**Product**
A small horizontal-axis wind turbine that charges a 12 V battery. It is sold with the top length of its mast.

**Who needs it and why**
- Owners of cabins, yards and small farms without a grid connection, who need steady charging through the dark months.
- They put it up themselves and then leave it alone.

**Goals**
- At least 250 W into the battery in a wind of 12 m/s.
- Starts by itself at 4 m/s.
- Takes wind from any side for years, with nobody untwisting a cable.
- Survives gusts of 45 m/s unattended.

**Size and mass**
- Rotor no more than 1.35 m across.
- Head with rotor no more than 10 kg, so that one person can lift it onto a lowered mast.
- Nothing in the cartons longer than 850 mm.

**Must fit**
- The buyer's mast is steel pipe, 48 mm outside. The joint to it must lie at least 250 mm below the blade tips.
- Blade tips clear the mast by at least 150 mm at rest.
- The charge controller stands at the battery and is a separate product. It accepts alternating or direct current, raises low voltages, and its switching can be programmed to suit the turbine.

**Environment and service**
- Rain, frost and sun; IP54.
- Wearing parts can be changed with hand tools once the mast is lowered.

**Business**
- 20,000 a year.
- A cheap product: cost decides between solutions that both work.
- The maker builds small electrical machines in series. Tooling is acceptable where the volume pays for it. There is no labour for shaping or laying up pieces by hand.

## Design

**What the wind gives, and what it does in a storm**

At 12 m/s the wind carries ½ × 1.225 × 12³ = 1,058 W/m². I allow 105 W of losses ahead of the controller, and its diode bridge takes 2 × 0.7 × 24 A = 34 W, so 250 W behind the bridge needs 389 W at the shaft. With a power coefficient of 0.3 that takes 1.23 m², a rotor 1,250 mm across, and I choose that. At 1,210 mm only 229 W would get past the bridge. The full 1.35 m would add a sixth to the area, and so to the storm load, and more than that to the braking torque.

I size for 50 m/s, not 45, which adds 23% to the wind loads. The stopped rotor then shows about 0.215 m² of blade: 0.215 × 1,530 Pa × 1.4 = 460 N of thrust.

**Facing the wind**

A downwind rotor would need no tail, but six blades at 750 rpm would cross the mast's wake 75 times a second. I put the rotor upwind and let a fixed fin steer. A 50 m/s side gust puts 52 N on the fin, 420 mm behind the yaw axis: 22 N m.

Upwind blades must miss the mast. They lean forward toward their tips, and the shaft tilts 4 degrees nose up. The tilt moves the lowest tip 625 × sin 4° = 44 mm further out, to about 190 mm from the pole. Without it the gap would be barely 150.

**Six blades, no gearbox**

Three blades of the same shape would give half the starting torque, so I use six. A gearbox would allow a smaller generator, but its drag counts against a 4 m/s start and it needs lubrication. The rotor therefore drives the generator directly.

The generator has 12 magnets inside a 36-slot stator, with an air gap of 0.7 mm. Each phase has 12 coils of 4 turns in series. At 750 rpm, 4.44 × 75 Hz × 48 turns × 0.51 mWb is about 8.1 V. Six strands of 0.85 mm make 3.4 mm², so 20 A is 5.9 A/mm². The copper loses 3 × 20² × 0.053 ohm = 64 W when hot.

Evenly spaced magnets would all pull on the slots together and hold the rotor still in light wind. I set them in two opposite groups of six, 28.3 degrees apart within a group. Each group falls short by one slot, so its cogging cancels, and opposite twins cancel the side pull.

**Stopping without a moving tail**

A furling tail needs a hinge, a stop and a head that swings away. Pitching blades need a mechanism in the hub. Both cost more than using the generator as a brake: the controller shorts the three phases when 800 rpm or 25 A is passed. I estimate up to 18.5 N m of braking, against 5.3 N m of rated torque. The 34 mm stack is set by this duty. The price is mass, and dependence on an unbroken circuit. That dependence calls for an overspeed brake besides, so the choice holds only if both together still cost less than a furling tail.

**Current across an endless turn**

A hanging cable would twist, so three brass rings stand on the fixed yaw spindle and three copper-graphite brushes turn with the head. A brush face is 6 × 20 = 120 mm², rated 35 A; I expect about 30 A from the braked rotor at 50 m/s. The springs press with 3 N when the brushes are new and 2 N after 5 mm of wear.

The brush holder is 87 mm wide, so it passes the stator's 90 mm bore. Brushes are changed from the front with the stator left in place.

**One casting as frame**

The body holds stator, yaw bearings, brush gear and fin. A welded frame with a separate shell would need jigs and more joints, so at this volume I die cast it in aluminium A380. The front cover, also die cast, carries both shaft bearings 28 mm apart. The rear one reaches in under the magnets, which shortens the head.

Two 6008 bearings carry the yaw. Storm thrust tips them with 460 × 0.077 = 35 N m. The spindle is forged S355, with a flange 105 mm across. Four M12 screws on an 80 mm circle join it to a flange welded to the pole. The pole ends 885 mm below the shaft, out of the blades' reach.

**Blades that come from a mould**

Carved or laminated blades need hand work, and 120,000 are needed a year. I mould them in PA6-GF30, in a two-plate mould. The root is 20 mm thick and cored, and three ribs carry it on behind the thin aerofoil.

Each blade sits in a wedge-shaped seat of the die-cast hub on two tapered pegs, 16 mm across, which take the pull: 1,300 N at 1,460 rpm. Two M6 bolts hold it down. At 4 N m each gives 3.3 kN, which is 15 MPa under an 18 mm washer. A key in the seat keeps a blade from going in back to front.

The M16 shaft nut sits in a hexagonal pocket of the hub, and both wind and brake tighten it. A moulded ASA nose cone clips over the hub.

**Water and heat**

A lip seal closes the yaw boss. A 2 mm O-ring, squeezed to 1.5, closes the cover. Three sintered plugs let condensate out. Heat leaves through the stator's seat into the ribbed casting; retaining compound fills that seat, because warmth eases the press fit.

**Bought parts**

Bearings, seals, circlips, screws, brushes, cable gland and drain plugs are catalogue items. Both bearing types are ordered with low-friction seals.

**Order of assembly**

1. Mould the slip rings into their sleeve, bond it on the spindle and lead the wires down through the gland.
2. Press the yaw bearings into the body, fit circlip and seal, slide the spindle up and lock it with its own circlip.
3. Press in the wound stator over its dowel.
4. Pass the loaded brush gear through the bore, screw it down and connect the leads.
5. Build bearings, shaft and magnet rotor into the cover, and close the body.
6. On site, screw the head to the pole, bolt the blades to the hub, spin the hub onto the shaft while a key holds it, and clip on the cone.

**Check against the brief**

- 250 W at 12 m/s: to be tested, with nothing to spare. 1.23 × 1,058 × 0.3 = 390 W at the shaft, less 105, leaves 285 W before the controller's own losses. Behind the diode bridge that is 285 − 34 = 251 W, and any further loss in the controller makes it a miss. The 105 W must also cover the cable to the battery, at 3 × 20² × 0.0018 ohm = 2 W a metre; its length has to be settled, and the blades lengthened if the sum falls short. 285 W is 24 A at 12 V, close under the 25 A at which the brake trips; in stronger wind the turbine stops and charges nothing. The owners need steady charging, so how the controller can keep charging there must be worked out. The test must also show that the brake does not trip at 12 m/s.
- Start at 4 m/s: to be tested; I estimate 3.6.
- Wind from any side, no twisting: met; the yaw has no stops and the brushes can circle the rings endlessly. How many years the brushes last is to be tested.
- 45 m/s unattended: missed, and the weakest point. If the rotor is still spinning when a gust above about 31 m/s arrives, the brake may not win: cold, it gives 16.5 N m at 800 rpm, and the blades up to 15.5 at 30 m/s. The controller is set to keep the phases shorted while the storm lasts. If the circuit opens, nothing mechanical limits the speed, and I estimate that the blade roots fail near 2,450 rpm. A thrown blade can kill, so the shaft must get a spring-applied brake that trips on overspeed, without current, and holds, in a head made longer for it: only 5 mm are free behind the blade bolts and 4 mm behind the shaft. Its torque has to be worked out for 45 m/s; it adds cost and must stay well under 1 kg, which is still to be shown.
- Rotor within 1.35 m: met, 1.25 m.
- Head within 10 kg: to be weighed with the overspeed brake in place. Pieces and leads add up to about 13.6 kg complete, of which 4.5 is pole, tower flange and screws. That makes 9.1 kg for the head, over the 7.8 that I aimed at. About 0.9 kg remains for the brake and the longer head.
- Cartons within 850 mm: met; the pole with its welded flange is longest at 753.
- 48 mm mast: missed. The pole has the mast's size and ends about 270 mm below the tips, but the two still have to be joined. The coupling must come with the pole, as a bolted steel sleeve for at least 460 × 0.885 = 407 N m. Its grip and its length have to be worked out: more than about 20 mm up the pole, it comes within 250 mm of the tips. The cartons leave 97 mm for a longer pole.
- Tips 150 mm clear at rest: met, about 190. Further in, the blades pass the flange at about 95. Bending in a storm is to be tested.
- IP54: to be tested.
- Frost and sun: to be tested on the UV-stabilised blades, the ASA cone and the yaw seal.
- Service with hand tools: met for the brushes and the shaft bearings, not yet shown for the yaw seal and the slip rings, missed for the yaw bearings. The cone unclips, the rotor unscrews, and the cover comes off with four screws. The shaft bearings are bonded in, so the cover is sold as a spare with bearings, shaft and magnet rotor fitted. The yaw seal, and the slip rings bonded to the spindle, can be changed only with the spindle out; a way to reach its circlip through the stator's bore is not shown yet and has to be found. The yaw bearings are pressed in, and changing them is workshop work. Question to the buyer: may the yaw bearings stay workshop work?
- Cheap: not costed; pieces, tooling and assembly have to be priced for 20,000 a year before release.

**Open points**

- Still missing from the model below, and holding up its release: overspeed brake and the longer head that it needs, mast sleeve.
- Also needed before release: the buyer's answer on the yaw bearings, since a no changes the body, a way to the spindle's circlip, the length of the battery cable, a way to keep charging above 12 m/s, the price of the whole turbine, and the cost of generator brake and overspeed brake against that of a furling tail.

design.py (build123d, millimetres) builds the pieces and their assembly, and ends with product, the parts list, where each made piece names the folder of its shop programs. Its other words: bodies: what moves as one, the first standing still; joins: how the copies of a body hold; joints: a tree, each at 0 in the pose drawn; after: joints that move first; holds_by: the pair that keeps a setting, or hand, or load; flexible: thin and springy; order: each copy with the way it comes from, and how far; show: about six seconds of the product at work; stands: false if it is held, hung or bolted down; mounted: what a wall, door or bench holds; along: threaded on before the wire is fixed; in_place: wound, tied or threaded where it sits; carries: the load of its use; yearly: how many are made in a year; spec: the ratings, loads, sizes and flows of such a product; harnesses: wires and cables with their ends, holds and runs, cut to length. Part 1 of 3:

FILE: design.py
import functools
import math

from build123d import *


# ---- Axes and pose
HEAD_HEIGHT = 885  # where the shaft's axis crosses the yaw axis
TILT = 4  # nose up, to keep the blade tips off the pole
BLADES = 6
ROTOR_ANGLE = 24.5  # first blade, past the top
FIRST_SCREW = 45  # the screws of cover and flanges stand astride the centre lines

# ---- Shop standards
EDGE = 0.5  # chamfer on turned edges
DRILL_POINT, LEAD_ANGLE, TAP_RUN_OUT = 118, 30, 3  # a tap's hole is drilled so many pitches deeper
CAST_STOCK, BORE_STOCK, CAST_BLEND = 0.5, 0.3, 1  # on the die castings' machined faces, at the mouths of their bores, and in their inside corners
CAST_DRAFT, MOULD_DRAFT, LEAST_DRAFT = 1.5, 1, 0.55
TOOL_R = 0.4  # what a finishing tool leaves in a corner
OVERRUN = 10  # how far a notch runs on into the air, or a boss into its wall
GRIND_RELIEF = (0.3, 2.5, 15, 0.6)  # DIN 509 E: depth, length, ramp angle, corner
THREAD_RELIEF = (1.5, 5, 30, 1)  # DIN 76 B for M16
CENTRE = (2.5, 5.3, 5)  # DIN 332 A: pilot, mouth, depth

# ---- Fasteners
FLANGE_SCREW = (12, 20, 18, 7, 8)  # DIN 7984: thread, length, head, its height, key
COVER_SCREW = (6, 65, 10, 6, 5)  # ISO 4762
PAN_HEAD, CROSS_RECESS = (8, 1.4, 4.9, 3.1), (4.2, 0.9, 1.85)  # ISO 7045 M4: across and high at the rim, and at the crown; long, wide, deep
HOLDER_SCREW_L = 12
CAP_SCREW, CAP_SCREW_HEAD, CAP_SCREW_RECESS = (2.9, 9.5), (5.5, 1.4, 3.6, 2.4), (3, 0.7, 1.45)  # ISO 7049
BLADE_BOLT, TERMINAL_STUD = (6, 40, 10, 4), (4, 12, 7, 2.8)  # ISO 4017: thread, length, flats, head
TERMINAL_NUT = (4, 7, 3.2)  # ISO 4032: thread, flats, height
BLADE_NUT, SHAFT_NUT = (6, 10, 5.2, 7), (16, 24, 14.8, 19.6)  # ISO 7040: thread, flats, hexagon, height
HOLDER_WASHER, BLADE_WASHER = (4.3, 9, 0.8), (6.4, 18, 1.6)  # ISO 7089; ISO 7093: bore, outside, thickness
SPRING_WASHER = (6.4, 14, 1.5, 1.8)  # DIN 6796; it follows the nylon as that settles: bore, outside, thickness, fitted height
FLINGER = (17, 30, 3)  # ISO 7089; behind the hub, it throws rain clear of the cover's bore
LOCK_WASHER, TERMINAL_WASHER = (13, 18, 1), (4.3, 9, 0.5)  # serrated; DIN 137, pressed flat
SEALING_WASHER = (6.2, 10, 1)  # DIN 7603 A; the cover screws lie inside the O-ring
CLIP_GAP, CLIP_EYE, CLIP_EYE_D, CLIP_HOLE_D = 16, 18, 5.4, 2.5  # a circlip's ends and eyes, in degrees each way
GLAND = (8, 24, 5, 11.6)  # EN 62444: thread length, flats, height of each hexagon, bore as clamped
GLAND_DOME = [(11.5, 8), (11.5, 20), (8, 26)]  # radius, z
DRAIN_THREAD, DRAIN_PITCH, DRAIN_PLUG_L, DRAIN_PLUG_SLOT = 5, 0.8, 4, (0.8, 1)  # M5; a porous plug lets condensate out, and keeps dust, spray and insects from coming in

# ---- Tower; heights are along the yaw axis, from the shaft's axis
POLE_D, POLE_WALL = 48, 4.5
FLANGE_Z = -132  # the joint between the flanges
FLANGE_D = 105
FLANGE_PCD, FLANGE_SCREWS, FLANGE_THREAD, FLANGE_PITCH, FLANGE_HOLE = 80, 4, FLANGE_SCREW[0], 1.75, 13.5  # leaves a land of 6 round the pole for its weld
SPINDLE_FLANGE_T, TOWER_FLANGE_T = 12, 15
FLANGE_SINK_D, FLANGE_SINK = 20, 8  # DIN 974-1; the screw heads lie flush underneath
SOCKET_D, SOCKET_DEPTH, TOWER_BORE = 48.6, 6, 36
POLE_LENGTH = HEAD_HEIGHT + FLANGE_Z - TOWER_FLANGE_T + SOCKET_DEPTH

# ---- Yaw mount
BOSS_D, BOSS_Z, BOSS_H, BOSS_BLEND, BOSS_EDGE = 77, -102, 70, 6, 1.5
NECK_D, NECK_BLEND, NECK_LEAD = 48, 2, (0.6, 1.6)  # the lead-in saves the seal's lip
SEAL = (NECK_D, 68, 7)  # a light lip without a garter spring, facing down at the spray: shaft, outside, width
SEAL_WALL, SEAL_LIP, BEARING_SEAL_SUNK, BEARING_PLAY = 1.8, 0.8, 0.4, 0.05
YAW_BEARING = (40, 49, 68, 15, 59, 1)  # ISO 15, 6008-2RZ/C3, in M7: bore, inner ring, outside, width, seal, corner
JOURNAL_D = YAW_BEARING[0] - 0.02  # g6: the greased spindle slides through the inner rings by hand
YAW_BEARING_Z = (-92, -77)
YAW_SHOULDER_Z = YAW_BEARING_Z[1] + YAW_BEARING[3]
LEDGE_T, LEDGE_X, LEDGE_Y, LEDGE_BORE = 3, (-24, 92), (22, 47), 61  # two ledges form the shoulder over the bearings
BOSS_CLIP = (59.5, 71, 2.5)  # DIN 472 68: inside, groove, thickness
SPINDLE_CLIP = (37.5, 46.3, 1.75)  # DIN 471 40: groove, outside, thickness
GROOVE_PLAY, BOSS_GROOVE_W = 0.1, 2.65
JOURNAL_TOP, POST_D = -56, 27
SPIGOT_D, SPIGOT_Z, SPIGOT_H, SPIGOT_PLAY = 24, -31, 13, 0.15  # the slip ring is bonded on here
WIRE_BORE, GLAND_ROOM_D, GLAND_Z = 18.5, 38, -99
GLAND_THREAD, GLAND_PITCH, GLAND_TAP = 20, 1.5, 12  # M20 x 1.5
WIRE_MOUTH_D = 19.8  # a 60 degree centre, which also spares the leads

# ---- Slip ring and brushes; X runs forward from the yaw axis, toward the stator's bore, through which the brush gear is fitted and serviced
RING_D, RING_BORE, RING_W = 34, 30, 7
RING_SKIM, SLEEVE_D = 0.08, 33  # the rings stand proud of the sleeve, in grooves of its mould, and are skimmed together after moulding
RING_Z = (-10, 0, 10)
TAG_ANGLES = (180, 60, -60)
TAG_W, TAG_T, TAG_FOOT, TAG_TIP, TAG_EYE = 6, 1, 4.5, 3.2, 3.4
TAG_FROM, TAG_JOG, TAG_JOG_ANGLE, TAG_ARM_Z = -3, 1.4, 30, 18  # it steps in to clear the rings above
TAG_HEEL = math.sqrt(RING_BORE ** 2 - TAG_W ** 2) / 2
LEAD_R = 6.2  # where a lead is soldered into its tag's eye
SLEEVE_RIM, SLEEVE_TOP, SLEEVE_BORE, SLEEVE_DRAFT = 16, 20.5, 22.8, 0.55
BRUSH_W, BRUSH_H, BRUSH_BACK, BRUSH_PLAY = 20, 6, 31, 0.5  # a moulded running fit: 0.25 a side at the pocket's tight end
BRUSH_SIDES = (-1, 1, -1)  # the side on which each shunt leaves
SHUNT_D, SHUNT_X, SHUNT_STUB = 2.5, 28.5, 2
SHUNT_LOOP = [(29, 16, 3), (34, 16.5, 7.5), (39, 17, 2), (37, 17.5, -3.3)]  # a slack pigtail between pocket and terminal, which follows the brush's wear
SHUNT_SLOT = (4, 17)  # its end stops the shunt after 5 of wear, and keeps the brush in the loose holder: wide, deep
EYE_D, EYE_T, CRIMP_D, CRIMP_H, CRIMP_AT = 8, 0.8, 3.6, 4.5, (18, -5)
SPRING_D, SPRING_WIRE, SPRING_COILS, SPRING_FITTED, SPRING_FREE = 5, 0.4, 12, 8, 23.5  # 3 N on a new brush, 2 N on a worn one
HOLDER_BACK, HOLDER_PLATE, HOLDER_WALL, HOLDER_BLEND, HOLDER_CORNER = 18.5, 3, 2.5, 1, 4
HOLDER_PLAN = [(26.5, 7), (18, 31), (7, 43.5)]  # a quarter of the plate: up, across
HOLDER_FRONT = BRUSH_BACK + SPRING_FITTED
BOX_W, BOX_H = BRUSH_W + 2 * HOLDER_WALL, RING_Z[-1] - RING_Z[0] + BRUSH_H + 2 * HOLDER_WALL
HOLDER_CHEEK = 3  # two cheeks reach round the rings, and guide a worn brush over its whole side
CAP_T, CAP_DROP, CAP_PIP_H, CAP_PLAY = 2, 2.5, 2.5, 0.1  # the cap's ears step back, so that its screws' heads clear the magnet rotor
CAP_SCREW_Z, CAP_BOSS_D, CAP_PILOT = 21, 7, 2.5
HOLDER_SEAT_X, HOLDER_SCREW_Y, EAR_D, EAR_T = -18, 37.5, 10, 4.5  # the ears lie square to the shaft, and their seat is measured along it
HOLDER_BOSS_D, HOLDER_BOSS_L, HOLDER_WEB = 8, 150, 2.5
HOLDER_THREAD, HOLDER_PITCH, HOLDER_TAP, HOLDER_HOLE = 4, 0.7, 9, 4.8  # M4
TERMINAL_X, TERMINAL_Y, TERMINAL_D, STUD_TRAP_AF, LUG_T = 23.5, 25, 12, 7.3, 0.8  # eye and lug are clamped between a stud's two nuts
EYE_X = TERMINAL_X + TERMINAL_NUT[2]

# ---- Body; X runs aft along the shaft, from the yaw axis
SEAM_X, BODY_R, SEAM_R, SEAM_CHAMFER = -63, 73.5, 73.8, 1.5
BODY_ROWS = [  # x, half width, bottom, top
    (SEAM_X, BODY_R, -BODY_R, BODY_R), (-48, 73.5, -73.5, 73.5), (-32, 72.5, -73, 72), (3, 68, -72.5, 65.5), (30, 62, -71, 58.5),
    (58, 54, -66.5, 50.5), (93, 43.5, -54.5, 41), (117, 36.5, -46, 35.5), (140, 31, -40, 31.5), (188, 21.5, -31, 25),
    (237, 14.5, -25, 20), (261, 11.5, -24, 17), (286, 9, -24.5, 12.5), (311, 6.5, -26.5, 5), (336, 4.5, -29.5, -3.5),
    (361, 4, -32.5, -12.5), (386, 3.5, -34.5, -22), (408, 1, -33, -30)]
ROOM_ROWS = [  # the core that draws out through the mouth
    (SEAM_X - 2, 67.7, -67.7, 67.7), (-32, 67, -67.3, 66.8), (-15, 66.4, -67.1, 65.2), (3, 64.5, -66.8, 62), (30, 59, -66, 55.5),
    (58, 51, -62.5, 47.5), (93, 40.5, -51.5, 38), (117, 33.5, -43, 32.5), (140, 28, -37, 28.5), (188, 18.5, -28, 22),
    (237, 11.5, -22, 17), (261, 8.5, -21, 14), (286, 6, -20.5, 9), (311, 3.5, -20, 1), (330, 2.2, -18.5, -8)]
CORE_TIP_R = 0.6
RIB_SECTION = [(0.49, 0), (0.35, 0.23), (0.2, 0.58), (0.07, 0.92)]  # each flank is hollow: share of the spacing, share of the height
RIB_LEVELS, RIB_SUNK = (-1, 0, 1), 0.3
RIB_ROWS = [  # x, spacing, height over the skin
    (SEAM_X - CAST_STOCK, 19.5, 1.4), (-48, 19.5, 1.4), (-20, 19, 2.2), (60, 17, 2.4), (88, 16, 1.8), (103, 15.5, -0.1)]
COVER_RIB_ROWS = [(-92, 19.5, -0.1), (-78, 19.5, 1), (SEAM_X + CAST_STOCK, 19.5, 1.4)]  # the ribs cross the seam and run out on the cover
FIN_T, FIN_EDGE = 4, 1
FIN_CORNERS = [  # x, z, radius
    (205, -10, 0), (205, 20.5, 0), (283, 20.5, 55), (389, 174, 45), (515, 185.5, 9), (426, -34, 16), (385, -33, 0), (300, -18, 0)]
FIN_BLEND_ROWS = [(245, 2.1), (261, 3.8), (286, 5.7), (311, 5.1), (336, 3.9), (361, 3.5), (386, 2.9), (398, 2.05)]  # x, half width of the fin's blend on the boom
FIN_BLEND_SUNK = 0.07
FLASH = [(432, 162), (388, 94.5), (404, 97.5), (384, 54), (438.5, 114), (418, 112.5)]  # the lightning cut-out
FLASH_R = 1
SEAT_LEAD, SEAL_LEAD = 0.3, 0.6
DRAINS = [(-45, -70, 5.5), (45, -71.2, 4)]  # the floor drains on both sides of the yaw boss, below the bearings' top: x, z of the plug's face, wall
SCREW_BOSS_W, SCREW_BOSS_L, SCREW_PIN = 9.2, 110, (2.15, 1.75, 13)  # each boss has a cored hole: radius at its mouth and floor, depth

# ---- Generator
STATOR_D, STATOR_BORE, STATOR_X, STACK = 136, 90, -79, 34  # the stack is as long as the brake needs
STATOR_PRESS, SEAT_END_X = 0.08, STATOR_X + STACK
DOWEL_D, DOWEL_L, DOWEL_SUNK, DOWEL_ANGLE = 3, 28, 8, 15  # ISO 8752; it enters the stator's notch before the seat grips, and sets the screws' notches over their holes
DOWEL_WALL, DOWEL_NOTCH_W, DOWEL_BOSS_W, DOWEL_HOLE = 0.6, 3.3, 7, 9
SLOTS, SLOT_MOUTH, SLOT_FROM, SLOT_TO, TOOTH_W = 36, 2, 45.8, 58, 3.8
LINER_T, LINER_CUFF, WEDGE_T, WEDGE_W = 0.2, 2, 0.5, 4.1
COIL_TURNS, STRANDS, STRAND_D = 4, 6, 0.85  # twelve coils in series give 8.1 V a phase at 750 rpm
COIL_D, COIL_T, COIL_BEND, LAYER_R = 5, 4.9, 3, (49.6, 55.2)  # an end turn runs from a slot's upper layer to the lower one a pole further on
COIL_STUB, END_TURN_H, KNUCKLE_ARC = 2.5, (2, 11), 3
COIL_END = COIL_STUB + END_TURN_H[1] + COIL_D / 2
LACINGS, LACING_D = 12, 0.8  # at each end of the winding
LACING_LOOP = [(46.1, 4.4), (57.9, 4.4), (56.4, 16.2), (47.9, 16.2)]  # radius, height over the core
NOTCH_W = 6.4  # the cover screws pass through the stator's rim; a deeper notch would saturate the yoke and cog
POLES, MAGNET_W, MAGNET_T, AIR_GAP, GLUE = 12, 19, 3, 0.7, 0.05  # N35SH, north and south outward in turn
POLE_PITCH, SLOT_PITCH = 360 / POLES, 360 / SLOTS
MAGNET_PITCH = POLE_PITCH - 2 * SLOT_PITCH / POLES  # each six magnets fall short by one slot, so that their cogging cancels
MAGNET_ANGLES = [half + k * MAGNET_PITCH for half in (0, 180) for k in range(POLES // 2)]  # each has a twin opposite, so that their pull cancels too
PHASE_ANGLES = [2 * k * SLOT_PITCH for k in (2, 1, 0)]  # 120 electrical degrees apart
LACING_ANGLES = [SLOT_PITCH / 2 + 360 * k / LACINGS for k in range(LACINGS)]
MAGNET_R = STATOR_BORE / 2 - AIR_GAP
CARRIER_R = MAGNET_R - MAGNET_T - GLUE
CARRIER_RIB, CARRIER_HOLES, CARRIER_HOLE_D, CARRIER_PCD = 1, 6, 22, 50
CARRIER_RECESS_D, CARRIER_RECESS = 56, 18  # the front sheets are rings, and the rear bearing reaches in under the magnets
CARRIER_HUB_X = STATOR_X + CARRIER_RECESS
CARRIER_BORE, CARRIER_PRESS = 20, 0.08
LAMINATION, INTERLOCK = 0.5, (1.2, 4)  # the first sheet has windows for the next one's interlocks
STATOR_LOCKS, STATOR_LOCK_PCD, CARRIER_LOCK_PCD = 12, 127, 68

# ---- Front cover and shaft
COVER_X, COVER_FRONT_R, COVER_CROWN, COVER_CORNER = -103, 69, 220, 4  # its front lies behind the blades and clears the end turns
COVER_WALL, COVER_BORE = 3, 136.6
COVER_RIBS, COVER_RIB_R, COVER_RIB_T, COVER_RIB_TOE, COVER_INSIDE_R = 8, 48, 2.5, 2, (66.8, 67.9)
COVER_BOSS_R, COVER_BOSS_FLOOR, COVER_BOSS_STEP = (8, 7.7, 6.2, 5.5), 2.5, 2.5  # a screw's boss steps in behind its head's recess
COVER_PIN_R = (5.8, 5.4, 3, 2.4)  # the cored recess and hole, each at its mouth and its end
COVER_STOP_X = STATOR_X - LAMINATION - GROOVE_PLAY  # the screw bosses keep the stator in, and clear a stack that is one sheet too high
LIP_D, LIP_H, LIP_PLAY = 142, 3, 0.06
O_RING, O_RING_GAP = (136, 2), 1.5
COVER_PCD, COVER_SCREWS, COVER_SCREW_X, LUG_PCD, LUG_R = 130, 4, -96, 132, (7.5, 8.5)
COVER_THREAD, COVER_PITCH, COVER_TAP, COVER_SINK_D = COVER_SCREW[0], 1, 15, 11  # M6
SHAFT_BEARING = (17, 24.4, 40, 12, 32.8, 0.6)  # ISO 15, 6203-2RSL, on k5: bore, inner ring, outside, width, seal, corner
BEARING_SEAT_D = SHAFT_BEARING[2] + 0.03  # G7; the outer rings are bonded in
SHAFT_BEARING_X = (-108, -80)
COLLAR_X = SHAFT_BEARING_X[1] + SHAFT_BEARING[3]
NOSE_BOSS_D, NOSE_BOSS_X, NOSE_BORE, NOSE_BLEND, NOSE_DRAFT = 49, (-112, -63.5), 24, 1.5, 2.5
WEEP_D, WEEP_X = 2, -108.3  # drains the wave washer's room, ahead of the front bearing
COVER_DRAIN_X, COVER_DRAIN_R = -83, 71.7  # ahead of the stator
WAVE, WAVES, WAVE_PRELOAD = (33, 39, 0.4, 1.5), 3, 0.2  # bore, outside, strip, fitted height
WAVE_X = SHAFT_BEARING_X[0] - WAVE[3]
COVER_CLIP = (34.7, 42.5, 1.75)  # DIN 472 40: inside, groove, thickness
SPACER_D, SPACER_BORE, SPACER_EDGE = 23, 17.1, 0.3
BEARING_SPACER_L = SHAFT_BEARING_X[1] - SHAFT_BEARING_X[0] - SHAFT_BEARING[3]
SHAFT_X, SHAFT_THREAD, SHAFT_PITCH, THREAD_LENGTH = -158, SHAFT_NUT[0], 2, 25  # M16
KEY_AF, KEY_DEPTH, KEY_DRILL, KEY_DRILL_DEPTH, KEY_MOUTH_D = 8, 10, 8.2, 12, 10  # ISO 2936 key
HUB_PLAY, SHAFT_LEAD = 0.05, 1.5
SHAFT_LENGTH = SEAT_END_X - SHAFT_X

# ---- Wind rotor; Z runs aft from the plane of the blade seats, X along a blade, Y toward its leading edge
SEAT_X = -135
ROOT_FROM, BLADE_LENGTH = 25, 600
TIP_R = ROOT_FROM + BLADE_LENGTH
BLADE_ROWS = [  # radius, leading edge y, trailing edge y, leading edge z, pitch, thickness; no thicker than the mould can cool
    (ROOT_FROM - 2, 53.5, -73.5, -28.5, 21, 5), (80, 50, -61, -30, 18.5, 5.2), (130, 46, -50, -31, 15, 5.6), (220, 38, -37.5, -32.5, 8, 5.8),
    (330, 29.5, -28.5, -35.5, 4, 5.8), (460, 22, -22.5, -39.5, 2.5, 4.8), (TIP_R, 17, -17, -44, 2, 3.5)]
CAMBER, TRAILING_T, TIP_CORNER = 0.06, 1, 7
SECTIONS, CHORD_STEPS = 20, 12
WING_R, WING_FROM, WING_BLEND = 70, 50, 8  # the leading edge wraps round the nose cone, and both wings sweep into the root
HEEL_FROM, HEEL_R, HEEL_CORNER = (61.5, -21), 86, 22  # the trailing edge sweeps in to the root
ROOT_TO, ROOT_W, ROOT_T, ROOT_FLARE, ROOT_NOSE = 71, 20, 20, 10, 10  # the wedge in the hub's seat
ROOT_PITCH, SWELL_W, SWELL_TO, SWELL_KNEE = 6, 20, 190, 0.4  # the aerofoil swells forward, and its skin runs on unbroken as the root's front face
ROOT_WALL, ROOT_EDGE, ROOT_PARTING_Z = 3, 0.8, -16
ROOT_POCKET, POCKET_FLOOR, POCKET_CORNER = [(46.2, 5.2), (52, 11.8), (41, 9.8)], 3.5, 1.3  # a pair between the bolts, where the moment is small
ROOT_PIN_AT, ROOT_PIN_D, ROOT_PIN_DEPTH = (56, 12), 3, 8  # from the outer bolt on, the root is cored only from behind, where it is pressed
CHANNEL_FROM, CHANNEL_END = (68.2, 64.5), [(66.3, 7.2), (61.2, 10.8), (60.7, 13.8)]  # the channels between the ribs begin round the outer bolt
SPAR_W, ROOT_RIB_T, ROOT_RIB_FROM, ROOT_RIB_TO = 38, 3.2, 90, 260  # the root runs out behind the aerofoil as three ribs
BLADE_BOLT_R, BOLT_HOLE, BOLT_SINK_D, OUTER_SINK_W, WASHER_Z, SINK_BLEND = (36, 56.5), 6.6, 19, 20.5, -9.5, 0.3
PEG_D, PEG_H = 16, 4.5  # the bolts draw each blade home on two tapered pegs, without play: these space the blades and take their pull off the bolts
SEAT_KEY_AT, SEAT_KEY_D = (46, -15), 5  # a key in one wall of the seat keeps a blade from going in back to front
HUB_R, HUB_DEPTH, HUB_WALL, SEAT_DEPTH, SEAT_WALL, SEAT_PLAY = 66, 21, 3.5, 5, 3, 0.2
POCKET_DRAFT, SEAT_BLEND, SEAT_MOUTH_W = 3, 0.6, 47  # a seat flares at the rim for the root's blends
HUB_RIM, HUB_POCKET_R, HUB_WINDOW_R = 2.5, 62.2, (40, 59.5)
HUB_BOSS_Z, BLADE_NUT_Z, HUB_RIB_Z = 19, 14, 18.5
BLADE_TRAP_AF, SHAFT_TRAP_AF, SHAFT_TRAP_H = 10.8, 25.4, 9  # the hexagon pockets that hold the lock nuts, at their mouths
NUT_PAD_D, NUT_PAD_H = 22.4, 0.5  # the shaft nut's pad and the boss are faced after coating, so that the nut clamps bare metal
HUB_SPACER_L = SHAFT_BEARING_X[0] - SEAT_X - HUB_BOSS_Z - FLINGER[2]
HUB_BORE, HUB_BOSS_D, NUT_BOSS_R = SHAFT_BEARING[0], 25, 7.5
CONE_TIP_Z, CONE_END_Z, CONE_WALL = -72, 24, 2.2
CONE_CURVE = [(0, CONE_TIP_Z), (26, CONE_TIP_Z), (67.5, -41), (68, 2)]  # Bezier points of the dome: radius, z
CONE_R = 68.5
CONE_WEB, CONE_WEB_T = ((53, -SEAT_DEPTH), (10, -69.5)), 0.9  # the free edge of the web that ties each finger to the dome's crown: radius, z
CONE_NOTCH_W, CONE_NOTCH_Z, CONE_NOTCH_R = 36, -27, 6
CONE_MOUTH_W = 45  # behind the blades a notch widens, to pass the blends of their roots
BARB, BARB_W, BARB_Z, BARB_FLARE = 2, 8, 15, 35  # six barbs on the hub's rim catch in windows of the cone's fingers, which spread 0.4 at 1460 rpm
BARB_PLAY = 0.4  # the barbs drop in over the hub's coat and the tolerances of both pieces
WINDOW_Z = (BARB_Z - EDGE, HUB_DEPTH + BARB_PLAY)

# ---- Frames
YAW = Location((0, 0, HEAD_HEIGHT))
HEAD = YAW * Rot(0, TILT, 0)
UPRIGHT = Rot(0, -TILT, 0)  # the yaw frame, seen from the body
FLIP = Rot(180, 0, 0)
FORWARD = Rot(0, -90, 0)  # a screw with its head toward the mouth
COVER_DRAIN = Location((-COVER_DRAIN_R, 0, COVER_DRAIN_X - SEAM_X), (0, 90, 0))  # its plug's face, seen from the cover
UP = (Align.CENTER, Align.CENTER, Align.MIN)
DOWN = (Align.CENTER, Align.CENTER, Align.MAX)


def tan(degrees):
    return math.tan(math.radians(degrees))


def polar(radius, degrees):
    return radius * math.cos(math.radians(degrees)), radius * math.sin(math.radians(degrees))


def across(x):
    """The plane square to the shaft at x: its X points up, its Z aft."""
    return Plane((x, 0, 0), x_dir=(0, 0, 1), z_dir=(1, 0, 0))


def on_shaft(x, turn=0):
    return HEAD * across(x).location * Rot(0, 0, turn)


def on_yaw(z, turn=0):
    return YAW * Location((0, 0, z), (0, 0, turn))


def spaced(count, first=0):
    return [first + 360 * k / count for k in range(count)]


def row_at(rows, x):
    """The row at x, on smooth curves through the given rows that never overshoot them."""
    rates = [[(v - u) / (b[0] - a[0]) for u, v in zip(a, b)] for a, b in zip(rows, rows[1:])]
    slopes = [rates[0], *([2 * p * q / (p + q) if p * q > 0 else 0 for p, q in zip(a, b)] for a, b in zip(rates, rates[1:])), rates[-1]]
    k = sum(row[0] < x for row in rows[1:-1])
    h = rows[k + 1][0] - rows[k][0]
    t = (x - rows[k][0]) / h
    return [(1 + 2 * t) * (1 - t) ** 2 * a + t * (1 - t) ** 2 * h * p + t * t * (3 - 2 * t) * b + t * t * (t - 1) * h * q
            for a, b, p, q in zip(rows[k], rows[k + 1], slopes[k], slopes[k + 1])]


def even(rows, count):
    return [row_at(rows, rows[0][0] + (rows[-1][0] - rows[0][0]) * k / (count - 1)) for k in range(count)]


def oval(x, half, bottom, top, first=30):
    """An elliptical section across X."""
    points = [Vector(x, half * c, (top + bottom) / 2 + (top - bottom) / 2 * s) for c, s in (polar(1, a) for a in spaced(16, first))]
    return Wire([Edge.make_spline(points, periodic=True, parameters=list(range(17)))])


def turned(points, mode=Mode.ADD):
    """Revolves an outline of (radius, z) or (radius, z, corner radius) about Z, in the part that is being built."""
    face = Face(Wire.make_polygon([(r, 0, z) for r, z, *_ in points]))
    for r, z, radius in (p for p in points if len(p) > 2):
        face = face.fillet_2d(radius, face.vertices().sort_by_distance((r, 0, z))[:1])
    return revolve(face, Axis.Z, mode=mode)


def round_solid(outline):
    with BuildPart() as part:
        turned(outline)
    return part.part


def stud(radius, height, blend):
    """The outline of a drafted stud that stands on z = 0 with a rounded foot."""
    foot, sunk = radius + 1.2 * blend, -math.copysign(blend, height)
    return [(0, sunk), (foot, sunk), (foot, 0), (radius, 0, blend), (radius - abs(height) * tan(POCKET_DRAFT), height), (0, height)]


def sharp(sketch):
    """The corners of a sketch at which its outline kinks."""
    ends, corners = [(tuple(edge @ end), edge % end) for edge in sketch.edges() for end in (0, 1)], []
    for corner in sketch.vertices():
        a, b = (way for place, way in ends if math.dist(place, tuple(corner)) < 1e-4)
        if a.cross(b).length > 0.05:
            corners.append(corner)
    return corners


def relief(size, r, z, way=1):
    """The outline of an undercut in a round of radius r, running along way into its shoulder at z."""
    depth, length, angle, corner = size
    return [(r, z - way * length), (r - depth, z - way * (length - depth / tan(angle))), (r - depth, z, corner)]


def drilled(d, depth):
    """The outline of a blind hole from z = 0, with the drill's point."""
    return [(0, 0), (d / 2, 0), (d / 2, depth), (0, depth + d / 2 / tan(DRILL_POINT / 2))]


def tapped(d, pitch, depth):
    """A blind tapped hole along Z."""
    with BuildPart() as part:
        turned(drilled(d - pitch, depth + TAP_RUN_OUT * pitch))
        Cylinder(d / 2, depth, align=UP)
    return part.part


def rib(outline, crest):
    """A radial rib from an outline of (radius, z): drafted, and crest thick at its aft end."""
    heights = [z for _, z in outline]
    with BuildPart() as part:
        extrude(Face(Wire.make_polygon([(r, 0, z) for r, z in outline])), 2 * crest, both=True)
        with BuildSketch(Plane.XY.offset(max(heights) + 1)):
            Rectangle(2 * (max(outline)[0] + OVERRUN), crest)
        extrude(amount=min(heights) - max(heights) - 2, taper=-MOULD_DRAFT, mode=Mode.INTERSECT)
    return part.part


def bush(bore, outside, height, edge=0):
    with BuildPart() as part:
        with BuildSketch():
            Circle(outside / 2)
            Circle(bore / 2, mode=Mode.SUBTRACT)
        extrude(amount=height)
        if edge:
            chamfer(part.edges().filter_by(GeomType.CIRCLE).group_by(SortBy.RADIUS)[-1], edge)
    return part.part


# ---- Tower

def make_pole():
    return bush(POLE_D - 2 * POLE_WALL, POLE_D, POLE_LENGTH)


def make_tower_flange():
    with BuildPart() as part:
        Cylinder(FLANGE_D / 2, TOWER_FLANGE_T, align=UP)
        Hole(TOWER_BORE / 2)
        chamfer(part.edges().filter_by(GeomType.CIRCLE), EDGE)
        turned([(0, 0), (SOCKET_D / 2, 0), (SOCKET_D / 2, SOCKET_DEPTH, TOOL_R), (0, SOCKET_DEPTH)], Mode.SUBTRACT)
        with PolarLocations(FLANGE_PCD / 2, FLANGE_SCREWS, FIRST_SCREW):
            Hole(FLANGE_HOLE / 2)
            Cylinder(FLANGE_SINK_D / 2, FLANGE_SINK, align=UP, mode=Mode.SUBTRACT)
    return part.part


# ---- Yaw mount

def make_yaw_spindle():
    flange, neck, journal, post, spigot = FLANGE_D / 2, NECK_D / 2, JOURNAL_D / 2, POST_D / 2, SPIGOT_D / 2
    flange_top, neck_top, top = FLANGE_Z + SPINDLE_FLANGE_T, YAW_BEARING_Z[0], SPIGOT_Z + SPIGOT_H
    room, bore, mouth = GLAND_ROOM_D / 2, WIRE_BORE / 2, WIRE_MOUTH_D / 2
    with BuildPart() as part:
        turned([(0, FLANGE_Z), (flange - EDGE, FLANGE_Z), (flange, FLANGE_Z + EDGE), (flange, flange_top - EDGE), (flange - EDGE, flange_top),
                (neck, flange_top, NECK_BLEND), (neck, neck_top - NECK_LEAD[1]), (neck - NECK_LEAD[0], neck_top),
                *relief(GRIND_RELIEF, journal, neck_top, -1)[::-1],
                (journal, JOURNAL_TOP - 2 * EDGE), (journal - EDGE, JOURNAL_TOP), (post, JOURNAL_TOP, 1), (post, SPIGOT_Z),
                (spigot, SPIGOT_Z, TOOL_R), (spigot, top - 2 * EDGE), (spigot - EDGE, top), (0, top)])
        with BuildSketch(Plane.XY.offset(YAW_SHOULDER_Z)):  # DIN 471 groove
            Circle(journal + 1)
            Circle(SPINDLE_CLIP[0] / 2, mode=Mode.SUBTRACT)
        extrude(amount=SPINDLE_CLIP[2] + GROOVE_PLAY, mode=Mode.SUBTRACT)
        turned([(0, FLANGE_Z), (room + EDGE, FLANGE_Z), (room, FLANGE_Z + EDGE), (room, GLAND_Z, 2 * TOOL_R), (GLAND_THREAD / 2, GLAND_Z),
                (GLAND_THREAD / 2, GLAND_Z + GLAND_TAP), (bore, GLAND_Z + GLAND_TAP), (bore, top - (mouth - bore) / tan(LEAD_ANGLE)), (mouth, top), (0, top)], Mode.SUBTRACT)
        with Locations((0, 0, FLANGE_Z)), PolarLocations(FLANGE_PCD / 2, FLANGE_SCREWS, FIRST_SCREW):
            Cylinder(FLANGE_THREAD / 2, SPINDLE_FLANGE_T, align=UP, mode=Mode.SUBTRACT)
    return part.part


@functools.cache
def make_slip_ring():
    with BuildPart() as part:
        Cylinder(RING_D / 2, RING_W)
        Hole(RING_BORE / 2)
    return part.part


def tag_line(ring_z):
    """The corners of a tag's centre line: radius, z."""
    foot, knee = TAG_HEEL - TAG_T / 2, ring_z + TAG_FROM + TAG_FOOT
    return [(foot, ring_z + TAG_FROM), (foot, knee), (foot - TAG_JOG, knee + TAG_JOG / tan(TAG_JOG_ANGLE)), (foot - TAG_JOG, TAG_ARM_Z), (TAG_TIP, TAG_ARM_Z)]


def ring_tag(ring_z):
    """A copper strip: its foot is soldered inside a ring, its leg rises in the sleeve's wall, and its eye lies open at the top of the bore."""
    corners = tag_line(ring_z)
    with BuildPart() as part:
        with BuildLine(Plane.XZ):
            FilletPolyline(*corners, radius=1.5 * TAG_T)
        with BuildSketch(Plane.XY.offset(corners[0][1])), Locations((corners[0][0], 0)):
            Rectangle(TAG_T, TAG_W)
        sweep()
        with Locations((LEAD_R, 0, TAG_ARM_Z)):
            Hole(TAG_EYE / 2)
    return part.part


def make_lower_ring_tag():
    return ring_tag(RING_Z[0])


def make_middle_ring_tag():
    return ring_tag(RING_Z[1])


def make_upper_ring_tag():
    return ring_tag(RING_Z[2])


def ring_inserts():
    """The three rings, each with its tag and the solder behind the tag's foot."""
    ring, tags = make_slip_ring(), [ring_tag(z) for z in RING_Z]
    with BuildPart() as part:
        for z, angle, tag in zip(RING_Z, TAG_ANGLES, tags):
            with Locations(Rot(0, 0, angle)):
                add([Pos(0, 0, z) * ring, tag])
                with Locations((TAG_HEEL, 0, z)):
                    Box(2 * TAG_T, TAG_W, -2 * TAG_FROM)
    return part.part


def sleeve_outside():
    neck, rim = RING_BORE / 2, SLEEVE_D / 2
    return [(0, SPIGOT_Z), (neck, SPIGOT_Z), (neck, -SLEEVE_RIM - EDGE, 1), (rim, -SLEEVE_RIM), (rim, SLEEVE_RIM), (neck, SLEEVE_RIM + EDGE, 1), (neck, SLEEVE_TOP), (0, SLEEVE_TOP)]


def sleeve_bore():
    """The seat on the spigot, and above it two drafted bores that meet at the tags' arms."""
    seat, seat_top, bore, meet = (SPIGOT_D + SPIGOT_PLAY) / 2, SPIGOT_Z + SPIGOT_H + EDGE, SLEEVE_BORE / 2, TAG_ARM_Z + TAG_T / 2
    mouth, waist = seat + SPIGOT_H * tan(SLEEVE_DRAFT), bore - (meet - seat_top) * tan(SLEEVE_DRAFT)
    return [(0, SPIGOT_Z), (mouth + EDGE, SPIGOT_Z), (mouth, SPIGOT_Z + EDGE), (seat, seat_top), (bore, seat_top + 3 * EDGE),
            (waist, meet), (bore, SLEEVE_TOP), (0, SLEEVE_TOP)]


def make_ring_sleeve():
    """Moulded through the three rings and round their tags."""
    inserts = ring_inserts()
    with BuildPart() as part:
        turned(sleeve_outside())
        turned(sleeve_bore(), Mode.SUBTRACT)
        add(inserts, mode=Mode.SUBTRACT)
    return part.part


def make_brush_holder():
    """Three pockets, open at both ends, on a plate with three terminal bosses and two ears. Z runs forward from its back, X up."""
    depth, top = HOLDER_FRONT - HOLDER_BACK, TERMINAL_X - HOLDER_BACK
    terminals, trap = [(z, side * TERMINAL_Y) for z, side in zip(RING_Z, BRUSH_SIDES)], pocket(hexagon(STUD_TRAP_AF, HOLDER_BLEND), 0, TERMINAL_STUD[3], SINK_BLEND, MOULD_DRAFT)
    seat = Plane(Pos(0, 0, -HOLDER_BACK) * Rot(0, TILT, 0) * Pos(0, 0, -HOLDER_SEAT_X))
    holes = [(seat.offset(EAR_T / 2).origin.X, side * HOLDER_SCREW_Y) for side in (-1, 1)]
    with BuildPart() as ears:
        with Locations(*holes):
            Cylinder(EAR_D / 2, 4 * EAR_T)
        split(bisect_by=seat)
        split(bisect_by=seat.offset(EAR_T), keep=Keep.BOTTOM)
    with BuildPart() as part:
        with BuildSketch() as plate:
            half = HOLDER_PLAN + [(-x, y) for x, y in HOLDER_PLAN[::-1]]
            Polygon(*half, *[(-x, -y) for x, y in half], align=None)
            fillet(plate.vertices(), HOLDER_CORNER)
        extrude(amount=HOLDER_PLATE)
        with BuildSketch(Plane.XY.offset(HOLDER_PLATE)) as box:
            Rectangle(BOX_H, BOX_W)
            Rectangle(2 * CAP_SCREW_Z, HOLDER_WALL)
            with Locations((-CAP_SCREW_Z, 0), (CAP_SCREW_Z, 0)):
                Circle(CAP_BOSS_D / 2)
            fillet(sharp(box), HOLDER_BLEND)
        extrude(amount=depth - HOLDER_PLATE, taper=LEAST_DRAFT)
        with BuildSketch(Plane.XY.offset(HOLDER_PLATE)), Locations(*terminals):
            Circle(TERMINAL_D / 2)
        extrude(amount=top - HOLDER_PLATE, taper=MOULD_DRAFT)
        floor = part.faces().filter_by(Plane.XY).sort_by(Axis.Z)[1]
        fillet([edge for wire in floor.inner_wires() for edge in wire.edges()], SEAT_BLEND)
        with BuildSketch(Plane.XY.offset(depth)), PolarLocations(BOX_H / 2 - EDGE, 2):
            Rectangle(2 * CAP_BOSS_D, 2 * BOX_W, align=(Align.MIN, Align.CENTER))
        extrude(amount=-CAP_DROP, mode=Mode.SUBTRACT)
        with BuildSketch(), Locations(*[(z, 0) for z in RING_Z]):
            RectangleRounded(BRUSH_H + BRUSH_PLAY, BRUSH_W + BRUSH_PLAY, SEAT_BLEND)
        extrude(amount=depth, taper=-LEAST_DRAFT, mode=Mode.SUBTRACT)
        with BuildSketch(Plane.XY.offset(depth)), Locations(*[(z, side * BOX_W / 2) for z, side in zip(RING_Z, BRUSH_SIDES)]):
            Rectangle(SHUNT_SLOT[0], 3 * HOLDER_WALL)
        extrude(amount=-SHUNT_SLOT[1], taper=MOULD_DRAFT, mode=Mode.SUBTRACT)
        with BuildSketch(Plane.XY.offset(depth - CAP_DROP)), PolarLocations(CAP_SCREW_Z, 2):
            Circle(CAP_PILOT / 2)
        extrude(amount=CAP_DROP - depth, taper=LEAST_DRAFT, mode=Mode.SUBTRACT)
        with BuildSketch(), PolarLocations((BRUSH_W + BRUSH_PLAY) / 2, 2, 90):
            RectangleRounded(HOLDER_WALL, BOX_H, SEAT_BLEND, align=(Align.MIN, Align.CENTER))
        extrude(amount=-HOLDER_CHEEK, taper=LEAST_DRAFT)
        add(ears.part)
        with Locations(*terminals):
            add(trap, mode=Mode.SUBTRACT)
            Hole(TERMINAL_WASHER[0] / 2)
        with Locations(*holes):
            Hole(HOLDER_HOLE / 2)
    return part.part


def cap_channel(length):
    """The room under the cap's bridge, which sits over the pockets' end."""
    with BuildPart() as part:
        with BuildSketch():
            Rectangle(BOX_H - 2 * EDGE + 2 * CAP_PLAY, length)
        extrude(amount=-CAP_DROP, taper=-POCKET_DRAFT)
    return part.part


def make_brush_cap():
    """It closes the pockets, and three pips hold the springs. Z runs forward from their seat, X up."""
    channel = cap_channel(2 * BOX_W)
    with BuildPart() as part:
        with BuildSketch(Plane.XY.offset(-CAP_DROP)):
            RectangleRounded(2 * CAP_SCREW_Z + CAP_BOSS_D + 2 * EDGE, BOX_W, HOLDER_CORNER)
        extrude(amount=CAP_DROP + CAP_T, taper=MOULD_DRAFT)
        add(channel, mode=Mode.SUBTRACT)
        with BuildSketch(Plane.XY.offset(CAP_T)), PolarLocations(BOX_H / 2 - EDGE + CAP_T, 2):
            Rectangle(2 * CAP_BOSS_D, 2 * BOX_W, align=(Align.MIN, Align.CENTER))
        extrude(amount=-CAP_DROP, taper=POCKET_DRAFT, mode=Mode.SUBTRACT)
        fillet(part.edges().filter_by(Axis.Y).filter_by_position(Axis.Z, CAP_T - CAP_DROP, CAP_T - CAP_DROP).sort_by_distance((0, 0, 0))[:2], EDGE)
        with BuildSketch(), Locations(*[(z, 0) for z in RING_Z]):
            Circle(SPRING_D / 2 - SPRING_WIRE)
        extrude(amount=-CAP_PIP_H, taper=POCKET_DRAFT)
        with PolarLocations(CAP_SCREW_Z, 2):
            Hole((CAP_SCREW[0] + EDGE) / 2)
    return part.part


def make_brush():
    """Copper-graphite, bedded to the ring, with its looped shunt and a flag eye."""
    side, stud_at = BRUSH_W / 2, (TERMINAL_Y, 0)
    with BuildPart() as part:
        Box(BRUSH_BACK, BRUSH_W, BRUSH_H, align=(Align.MIN, Align.CENTER, Align.CENTER))
        chamfer(part.edges().filter_by(Axis.X), EDGE)
        Hole(RING_D / 2)
        with BuildSketch(Plane.YZ.offset(EYE_X)):
            SlotArc(Edge.make_line(stud_at, CRIMP_AT), CRIMP_D + EDGE)
            with Locations(stud_at):
                Circle(EYE_D / 2)
                Circle(TERMINAL_WASHER[0] / 2, mode=Mode.SUBTRACT)
        extrude(amount=EYE_T)
        with Locations(Plane.YZ.offset(EYE_X)), Locations(CRIMP_AT):
            Cylinder(CRIMP_D / 2, CRIMP_H, align=UP)
        with BuildLine():
            stub = Line((SHUNT_X, side - SHUNT_D), (SHUNT_X, side + SHUNT_STUB))
            tail = Line((EYE_X + CRIMP_H + EDGE, *CRIMP_AT), (EYE_X + EYE_T, *CRIMP_AT))
            Spline(stub @ 1, *SHUNT_LOOP, tail @ 0, tangents=(stub % 1, tail % 0), tangent_scalars=(1, 1))
        with BuildSketch(Plane(stub @ 0, z_dir=stub % 0)):
            Circle(SHUNT_D / 2)
        sweep()
    return part.part


def make_brush_spring():
    return bush(SPRING_D - 2 * SPRING_WIRE, SPRING_D, SPRING_FITTED)


# ---- Body

def on_skin(skin_rows, x, z, height):
    """A point at a height over the side of hull or cover."""
    _, half, bottom, top = row_at(skin_rows, x)
    rise = (2 * z - top - bottom) / (top - bottom)
    skin = Vector(x, half * math.sqrt(1 - rise ** 2), z)
    return skin + Vector(0, skin.Y / half ** 2, 2 * rise / (top - bottom)).normalized() * height


def cooling_ribs(skin_rows, rib_rows):
    """Three crested ribs on each side, which fade into the skin."""
    shape, ribs = [*[(-u, v) for u, v in RIB_SECTION], (0, 1), *RIB_SECTION[::-1]], []
    for level in RIB_LEVELS:
        sections = []
        for x, spacing, height in rib_rows:
            crest = [on_skin(skin_rows, x, (level + u) * spacing, v * (height + RIB_SUNK) - RIB_SUNK) for u, v in shape]
            sections.append(Wire([Edge.make_spline(crest, parameters=[u for u, _ in shape]), Edge.make_line(crest[-1], crest[0])]))
        ribs.append(Solid.make_loft(sections))
    return ribs + [solid.mirror(Plane.XZ) for solid in ribs]


def fin_blend():
    """The hollow fillets in which the fin grows out of the boom."""
    face, sections = FIN_T / 2 - FIN_BLEND_SUNK, []
    for x, y in even(FIN_BLEND_ROWS, 14):
        _, half, bottom, top = row_at(BODY_ROWS, x)
        z = (top + bottom) / 2 + (top - bottom) / 2 * math.sqrt(1 - (y / half) ** 2)
        foot = on_skin(BODY_ROWS, x, z, -FIN_BLEND_SUNK)
        slope = (on_skin(BODY_ROWS, x, z, 0) - foot).normalized().rotate(Axis.X, 90)
        leg = (face - foot.Y) / slope.Y
        right = [foot, foot + slope * leg, foot + (slope + Vector(0, 0, 1)) * leg]
        left = [Vector(p.X, -p.Y, p.Z) for p in right[::-1]]
        sections.append(Wire([Edge.make_bezier(*right), Edge.make_line(right[-1], left[0]), Edge.make_bezier(*left), Edge.make_line(left[-1], right[0])]))
    return Solid.make_loft(sections)


@functools.cache
def body_outside():
    """The casting before it is cored: hull, yaw boss, ribs and fin."""
    hull = Solid.make_loft([oval(*row) for row in even([(SEAM_X - CAST_STOCK, *BODY_ROWS[0][1:]), *BODY_ROWS[1:]], 30)])
    ribs, blend = cooling_ribs(BODY_ROWS, even(RIB_ROWS, 17)), fin_blend()
    with BuildPart() as fin:
        with BuildSketch(Plane.XZ) as side:
            Polygon(*[corner[:2] for corner in FIN_CORNERS[::-1]], align=None)
            for x, z, radius in FIN_CORNERS:
                if radius:
                    fillet(side.vertices().sort_by_distance((x, z, 0))[0], radius)
        extrude(amount=FIN_T / 2, both=True)
        fillet([edge for face in fin.faces().filter_by(Axis.Y) for edge in face.edges()], FIN_EDGE)
        with BuildSketch(Plane.XZ) as flash:
            Polygon(*FLASH, align=None)
            fillet(flash.vertices(), FLASH_R)
        extrude(amount=FIN_T, both=True, mode=Mode.SUBTRACT)
    with BuildPart() as part:
        add(hull)
        with Locations(UPRIGHT * Pos(0, 0, BOSS_Z)):
            Cylinder(BOSS_D / 2, BOSS_H, rotation=(0, 0, 90), align=UP)
        boss = part.faces().filter_by(GeomType.CYLINDER)[0]
        fillet(boss.edges().filter_by(GeomType.BSPLINE), BOSS_BLEND)
        fillet(part.edges().filter_by(GeomType.CIRCLE).sort_by(Axis.Z)[0], BOSS_EDGE)
        add(ribs)
        add(fin.part)
        add(blend)
    return part.part

@functools.cache
def body_room():
    """What the long slide leaves hollow; bosses and ledges run aft into the wall, so that it draws."""
    mouth, (start, end), (inner, outer) = ROOM_ROWS[0][0], LEDGE_X, LEDGE_Y
    with BuildPart() as recess:
        with BuildSketch(across(mouth)):
            Circle(LIP_D / 2 - BORE_STOCK)
        extrude(amount=SEAM_X + LIP_H + O_RING_GAP - CAST_STOCK - mouth, taper=POCKET_DRAFT)
        fillet(recess.edges().filter_by(GeomType.CIRCLE).sort_by(Axis.X)[-1], CAST_BLEND)
    with BuildPart() as screw_bosses:
        with BuildSketch(across(SEAT_END_X - CAST_STOCK)), PolarLocations((COVER_PCD + OVERRUN) / 2, COVER_SCREWS, FIRST_SCREW):
            SlotCenterToCenter(OVERRUN, SCREW_BOSS_W)
        with BuildSketch(across(SEAT_END_X - CAST_STOCK)), PolarLocations((COVER_PCD + OVERRUN) / 2, 1, DOWEL_ANGLE):
            SlotCenterToCenter(OVERRUN, DOWEL_BOSS_W)
        extrude(amount=SCREW_BOSS_L, taper=-LEAST_DRAFT)
        with Locations(across(SEAT_END_X - 2 * CAST_STOCK)), PolarLocations(COVER_PCD / 2, COVER_SCREWS, FIRST_SCREW):
            Cone(*SCREW_PIN, align=UP, mode=Mode.SUBTRACT)
    with BuildPart() as holder_bosses:
        with BuildSketch(across(HOLDER_SEAT_X)) as keyhole:
            with PolarLocations(HOLDER_SCREW_Y, 2, 90):
                Circle(HOLDER_BOSS_D / 2)
                Rectangle(BODY_R - HOLDER_SCREW_Y, HOLDER_WEB, align=(Align.MIN, Align.CENTER))
            fillet([corner for corner in sharp(keyhole) if abs(corner.Y) < BODY_R - 1], HOLDER_WEB)
        extrude(amount=HOLDER_BOSS_L, taper=-LEAST_DRAFT)
    with BuildPart() as part:
        add(Solid.make_loft([oval(*row, first=20) for row in even(ROOM_ROWS, 26)]))
        fillet(part.faces().sort_by(Axis.X)[-1].edges(), CORE_TIP_R)
        add(screw_bosses.part, mode=Mode.SUBTRACT)
        add(holder_bosses.part, mode=Mode.SUBTRACT)
        with BuildSketch(UPRIGHT * Pos(0, 0, YAW_SHOULDER_Z + LEDGE_T)):
            Polygon((start, inner), (end, inner - (end - start) * tan(CAST_DRAFT)), (end, outer), (start, outer), align=None)
            mirror(about=Plane.XZ)
        extrude(amount=-YAW_BEARING[3], mode=Mode.SUBTRACT)
        feet = part.faces().sort_by(SortBy.AREA)[-1].inner_wires().edges()
        fillet([edge for edge in feet if edge.bounding_box().size.X > LEDGE_T], CAST_BLEND)
        add(recess.part)
    return part.part


def yaw_bore_outline():
    """Lead-in, the seat of seal and bearings, and the opening between the ledges."""
    bore, top = YAW_BEARING[2] / 2, YAW_SHOULDER_Z + 2 * LEDGE_T
    return [(0, BOSS_Z - 1), (bore + SEAL_LEAD + tan(LEAD_ANGLE), BOSS_Z - 1), (bore, BOSS_Z + SEAL_LEAD / tan(LEAD_ANGLE)),
            (bore, YAW_SHOULDER_Z), (LEDGE_BORE / 2, YAW_SHOULDER_Z), (LEDGE_BORE / 2, top), (0, top)]


def mouth_outlines():
    """The rim with the seam's chamfer; and the recess for the cover's lip with the stator's seat. Z runs aft from the seam."""
    lip, seat, recess = LIP_D / 2, STATOR_D / 2, LIP_H + O_RING_GAP
    return ([(BODY_R + 2, -1), (BODY_R + 2, SEAM_CHAMFER), (SEAM_R, SEAM_CHAMFER), (SEAM_R - SEAM_CHAMFER, 0)],
            [(lip + SEAT_LEAD, 0), (lip, SEAT_LEAD), (lip, recess), (seat + SEAT_LEAD, recess), (seat, recess + SEAT_LEAD), (seat, SEAT_END_X - SEAM_X)])


def make_body():
    outside, room = body_outside(), body_room()
    (rim, bores), seat = mouth_outlines(), SEAT_END_X - SEAM_X
    cover_hole, holder_hole = tapped(COVER_THREAD, COVER_PITCH, COVER_TAP), tapped(HOLDER_THREAD, HOLDER_PITCH, HOLDER_TAP)
    dowel_hole = round_solid(drilled(DOWEL_D, DOWEL_HOLE))
    with BuildPart() as yaw_bore:
        turned(yaw_bore_outline())
        with Locations((0, 0, YAW_BEARING_Z[0])):  # DIN 472 groove
            Cylinder(BOSS_CLIP[1] / 2, BOSS_GROOVE_W, align=DOWN)
        with Locations(*[(x, 0, YAW_SHOULDER_Z) for x, *_ in DRAINS]):
            Cylinder(DRAIN_THREAD / 2, YAW_BEARING[3], align=DOWN)
    with BuildPart() as mouth:
        turned([(0, -1), *rim, *bores, (0, seat)])
        with Locations((0, 0, seat)), PolarLocations(COVER_PCD / 2, COVER_SCREWS, FIRST_SCREW):
            add(cover_hole)
        with Locations((*polar(COVER_PCD / 2, DOWEL_ANGLE), seat)):
            add(dowel_hole)
        with Locations((0, 0, HOLDER_SEAT_X - SEAM_X)), PolarLocations(HOLDER_SCREW_Y, 2, 90):
            add(holder_hole)
    with BuildPart() as part:
        add(outside)
        add(room, mode=Mode.SUBTRACT)
        with Locations(UPRIGHT):
            add(yaw_bore.part, mode=Mode.SUBTRACT)
        with Locations(across(SEAM_X)):
            add(mouth.part, mode=Mode.SUBTRACT)
    return part.part


# ---- Generator

def cover_room():
    """What the core leaves hollow round the bearing boss, its gussets and the screws' bosses."""
    floor, sink, stop, boss_back = (x - SEAM_X for x in (COVER_X + COVER_WALL, COVER_SCREW_X, COVER_STOP_X + CAST_STOCK, NOSE_BOSS_X[1]))
    boss, top, buried, step = NOSE_BOSS_D / 2, LIP_H + CAST_STOCK, floor - CAST_BLEND, sink + COVER_BOSS_FLOOR
    foot, shoulder, neck, end = COVER_BOSS_R
    gusset = rib([(boss - CAST_BLEND, buried), (COVER_RIB_R, buried), (COVER_RIB_R - EDGE / 2, floor + COVER_RIB_TOE), (boss - CAST_BLEND, boss_back - CARRIER_RECESS - COVER_WALL)], COVER_RIB_T)
    screw_boss = round_solid([(0, buried), (foot, buried), (shoulder, step, COVER_BOSS_STEP), (neck, step + COVER_BOSS_STEP, COVER_BOSS_STEP), (end, stop), (0, stop)])
    with BuildPart() as part:
        turned([(boss, boss_back), (boss + (boss_back - floor) * tan(CAST_DRAFT), floor), (COVER_INSIDE_R[0], floor), (COVER_INSIDE_R[1], top), (0, top), (0, boss_back)])
        with PolarLocations((COVER_PCD + LUG_PCD) / 4, COVER_SCREWS, FIRST_SCREW):
            add(screw_boss, mode=Mode.SUBTRACT)
        with PolarLocations(0, COVER_RIBS):
            add(gusset, mode=Mode.SUBTRACT)
        walls = part.faces().filter_by(GeomType.CONE).sort_by(SortBy.AREA)[-2:]
        corners = [edge for edge in walls.edges() if edge.geom_type not in (GeomType.CIRCLE, GeomType.LINE)]
        fillet([*part.faces().group_by(Axis.Z)[0].edges(), *corners], CAST_BLEND)
    return part.part


def cover_casting():
    """The front cover as cast, with stock on its rim and in its cored bores. Z runs aft from the seam."""
    front, sink, stop, boss_front, boss_back = (x - SEAM_X for x in (COVER_X, COVER_SCREW_X, COVER_STOP_X + CAST_STOCK, *NOSE_BOSS_X))
    boss, lip, top, spring = NOSE_BOSS_D / 2, LIP_D / 2 + CAST_STOCK, LIP_H + CAST_STOCK, WAVE_X - SEAM_X + CAST_STOCK
    core, nose, boss_tip = SHAFT_BEARING[2] / 2 - BORE_STOCK, NOSE_BORE / 2 - CAST_STOCK, boss - (front - boss_front) * tan(NOSE_DRAFT)
    mouth, seat, hole, end = COVER_PIN_R
    pin = round_solid([(0, front), (mouth, front), (seat, sink, EDGE), (hole, sink, BORE_STOCK), (end, stop), (0, stop)])
    crown, room = RadiusArc((COVER_FRONT_R, front), (BODY_R, CAST_STOCK), -COVER_CROWN), cover_room()
    ribs = cooling_ribs([(SEAM_X + z, r, -r, r) for r, z, _ in (crown @ (k / 8) for k in range(9))], even(COVER_RIB_ROWS, 5))
    with BuildPart() as part:
        with BuildSketch(Plane.XZ) as cup:
            with BuildLine():
                add(crown)
                Polyline((BODY_R, CAST_STOCK), (lip + LIP_H * tan(POCKET_DRAFT), CAST_STOCK), (lip, top), (0, top), (0, boss_front), (boss_tip, boss_front),
                         (boss, front), (COVER_FRONT_R, front))
            make_face()
            for r, z, radius in ((COVER_FRONT_R, front, COVER_CORNER), (boss, front, NOSE_BLEND), (boss_tip, boss_front, NOSE_BLEND)):
                fillet(cup.vertices().sort_by_distance((r, z, 0))[0], radius)
        revolve(axis=Axis.Z)
        with Locations((0, 0, front)), PolarLocations(LUG_PCD / 2, COVER_SCREWS, FIRST_SCREW):
            Cone(*LUG_R, CAST_STOCK - front, align=UP)
        with Locations(across(SEAM_X).location.inverse()):
            add(ribs)
        add(room, mode=Mode.SUBTRACT)
        turned([(0, boss_front), (nose - BORE_STOCK, boss_front), (nose, spring), (core - (boss_back - spring) * tan(CAST_DRAFT), spring, CAST_BLEND),
                (core, boss_back), (0, boss_back)], Mode.SUBTRACT)
        with PolarLocations(COVER_PCD / 2, COVER_SCREWS, FIRST_SCREW):
            add(pin, mode=Mode.SUBTRACT)
    return part.part
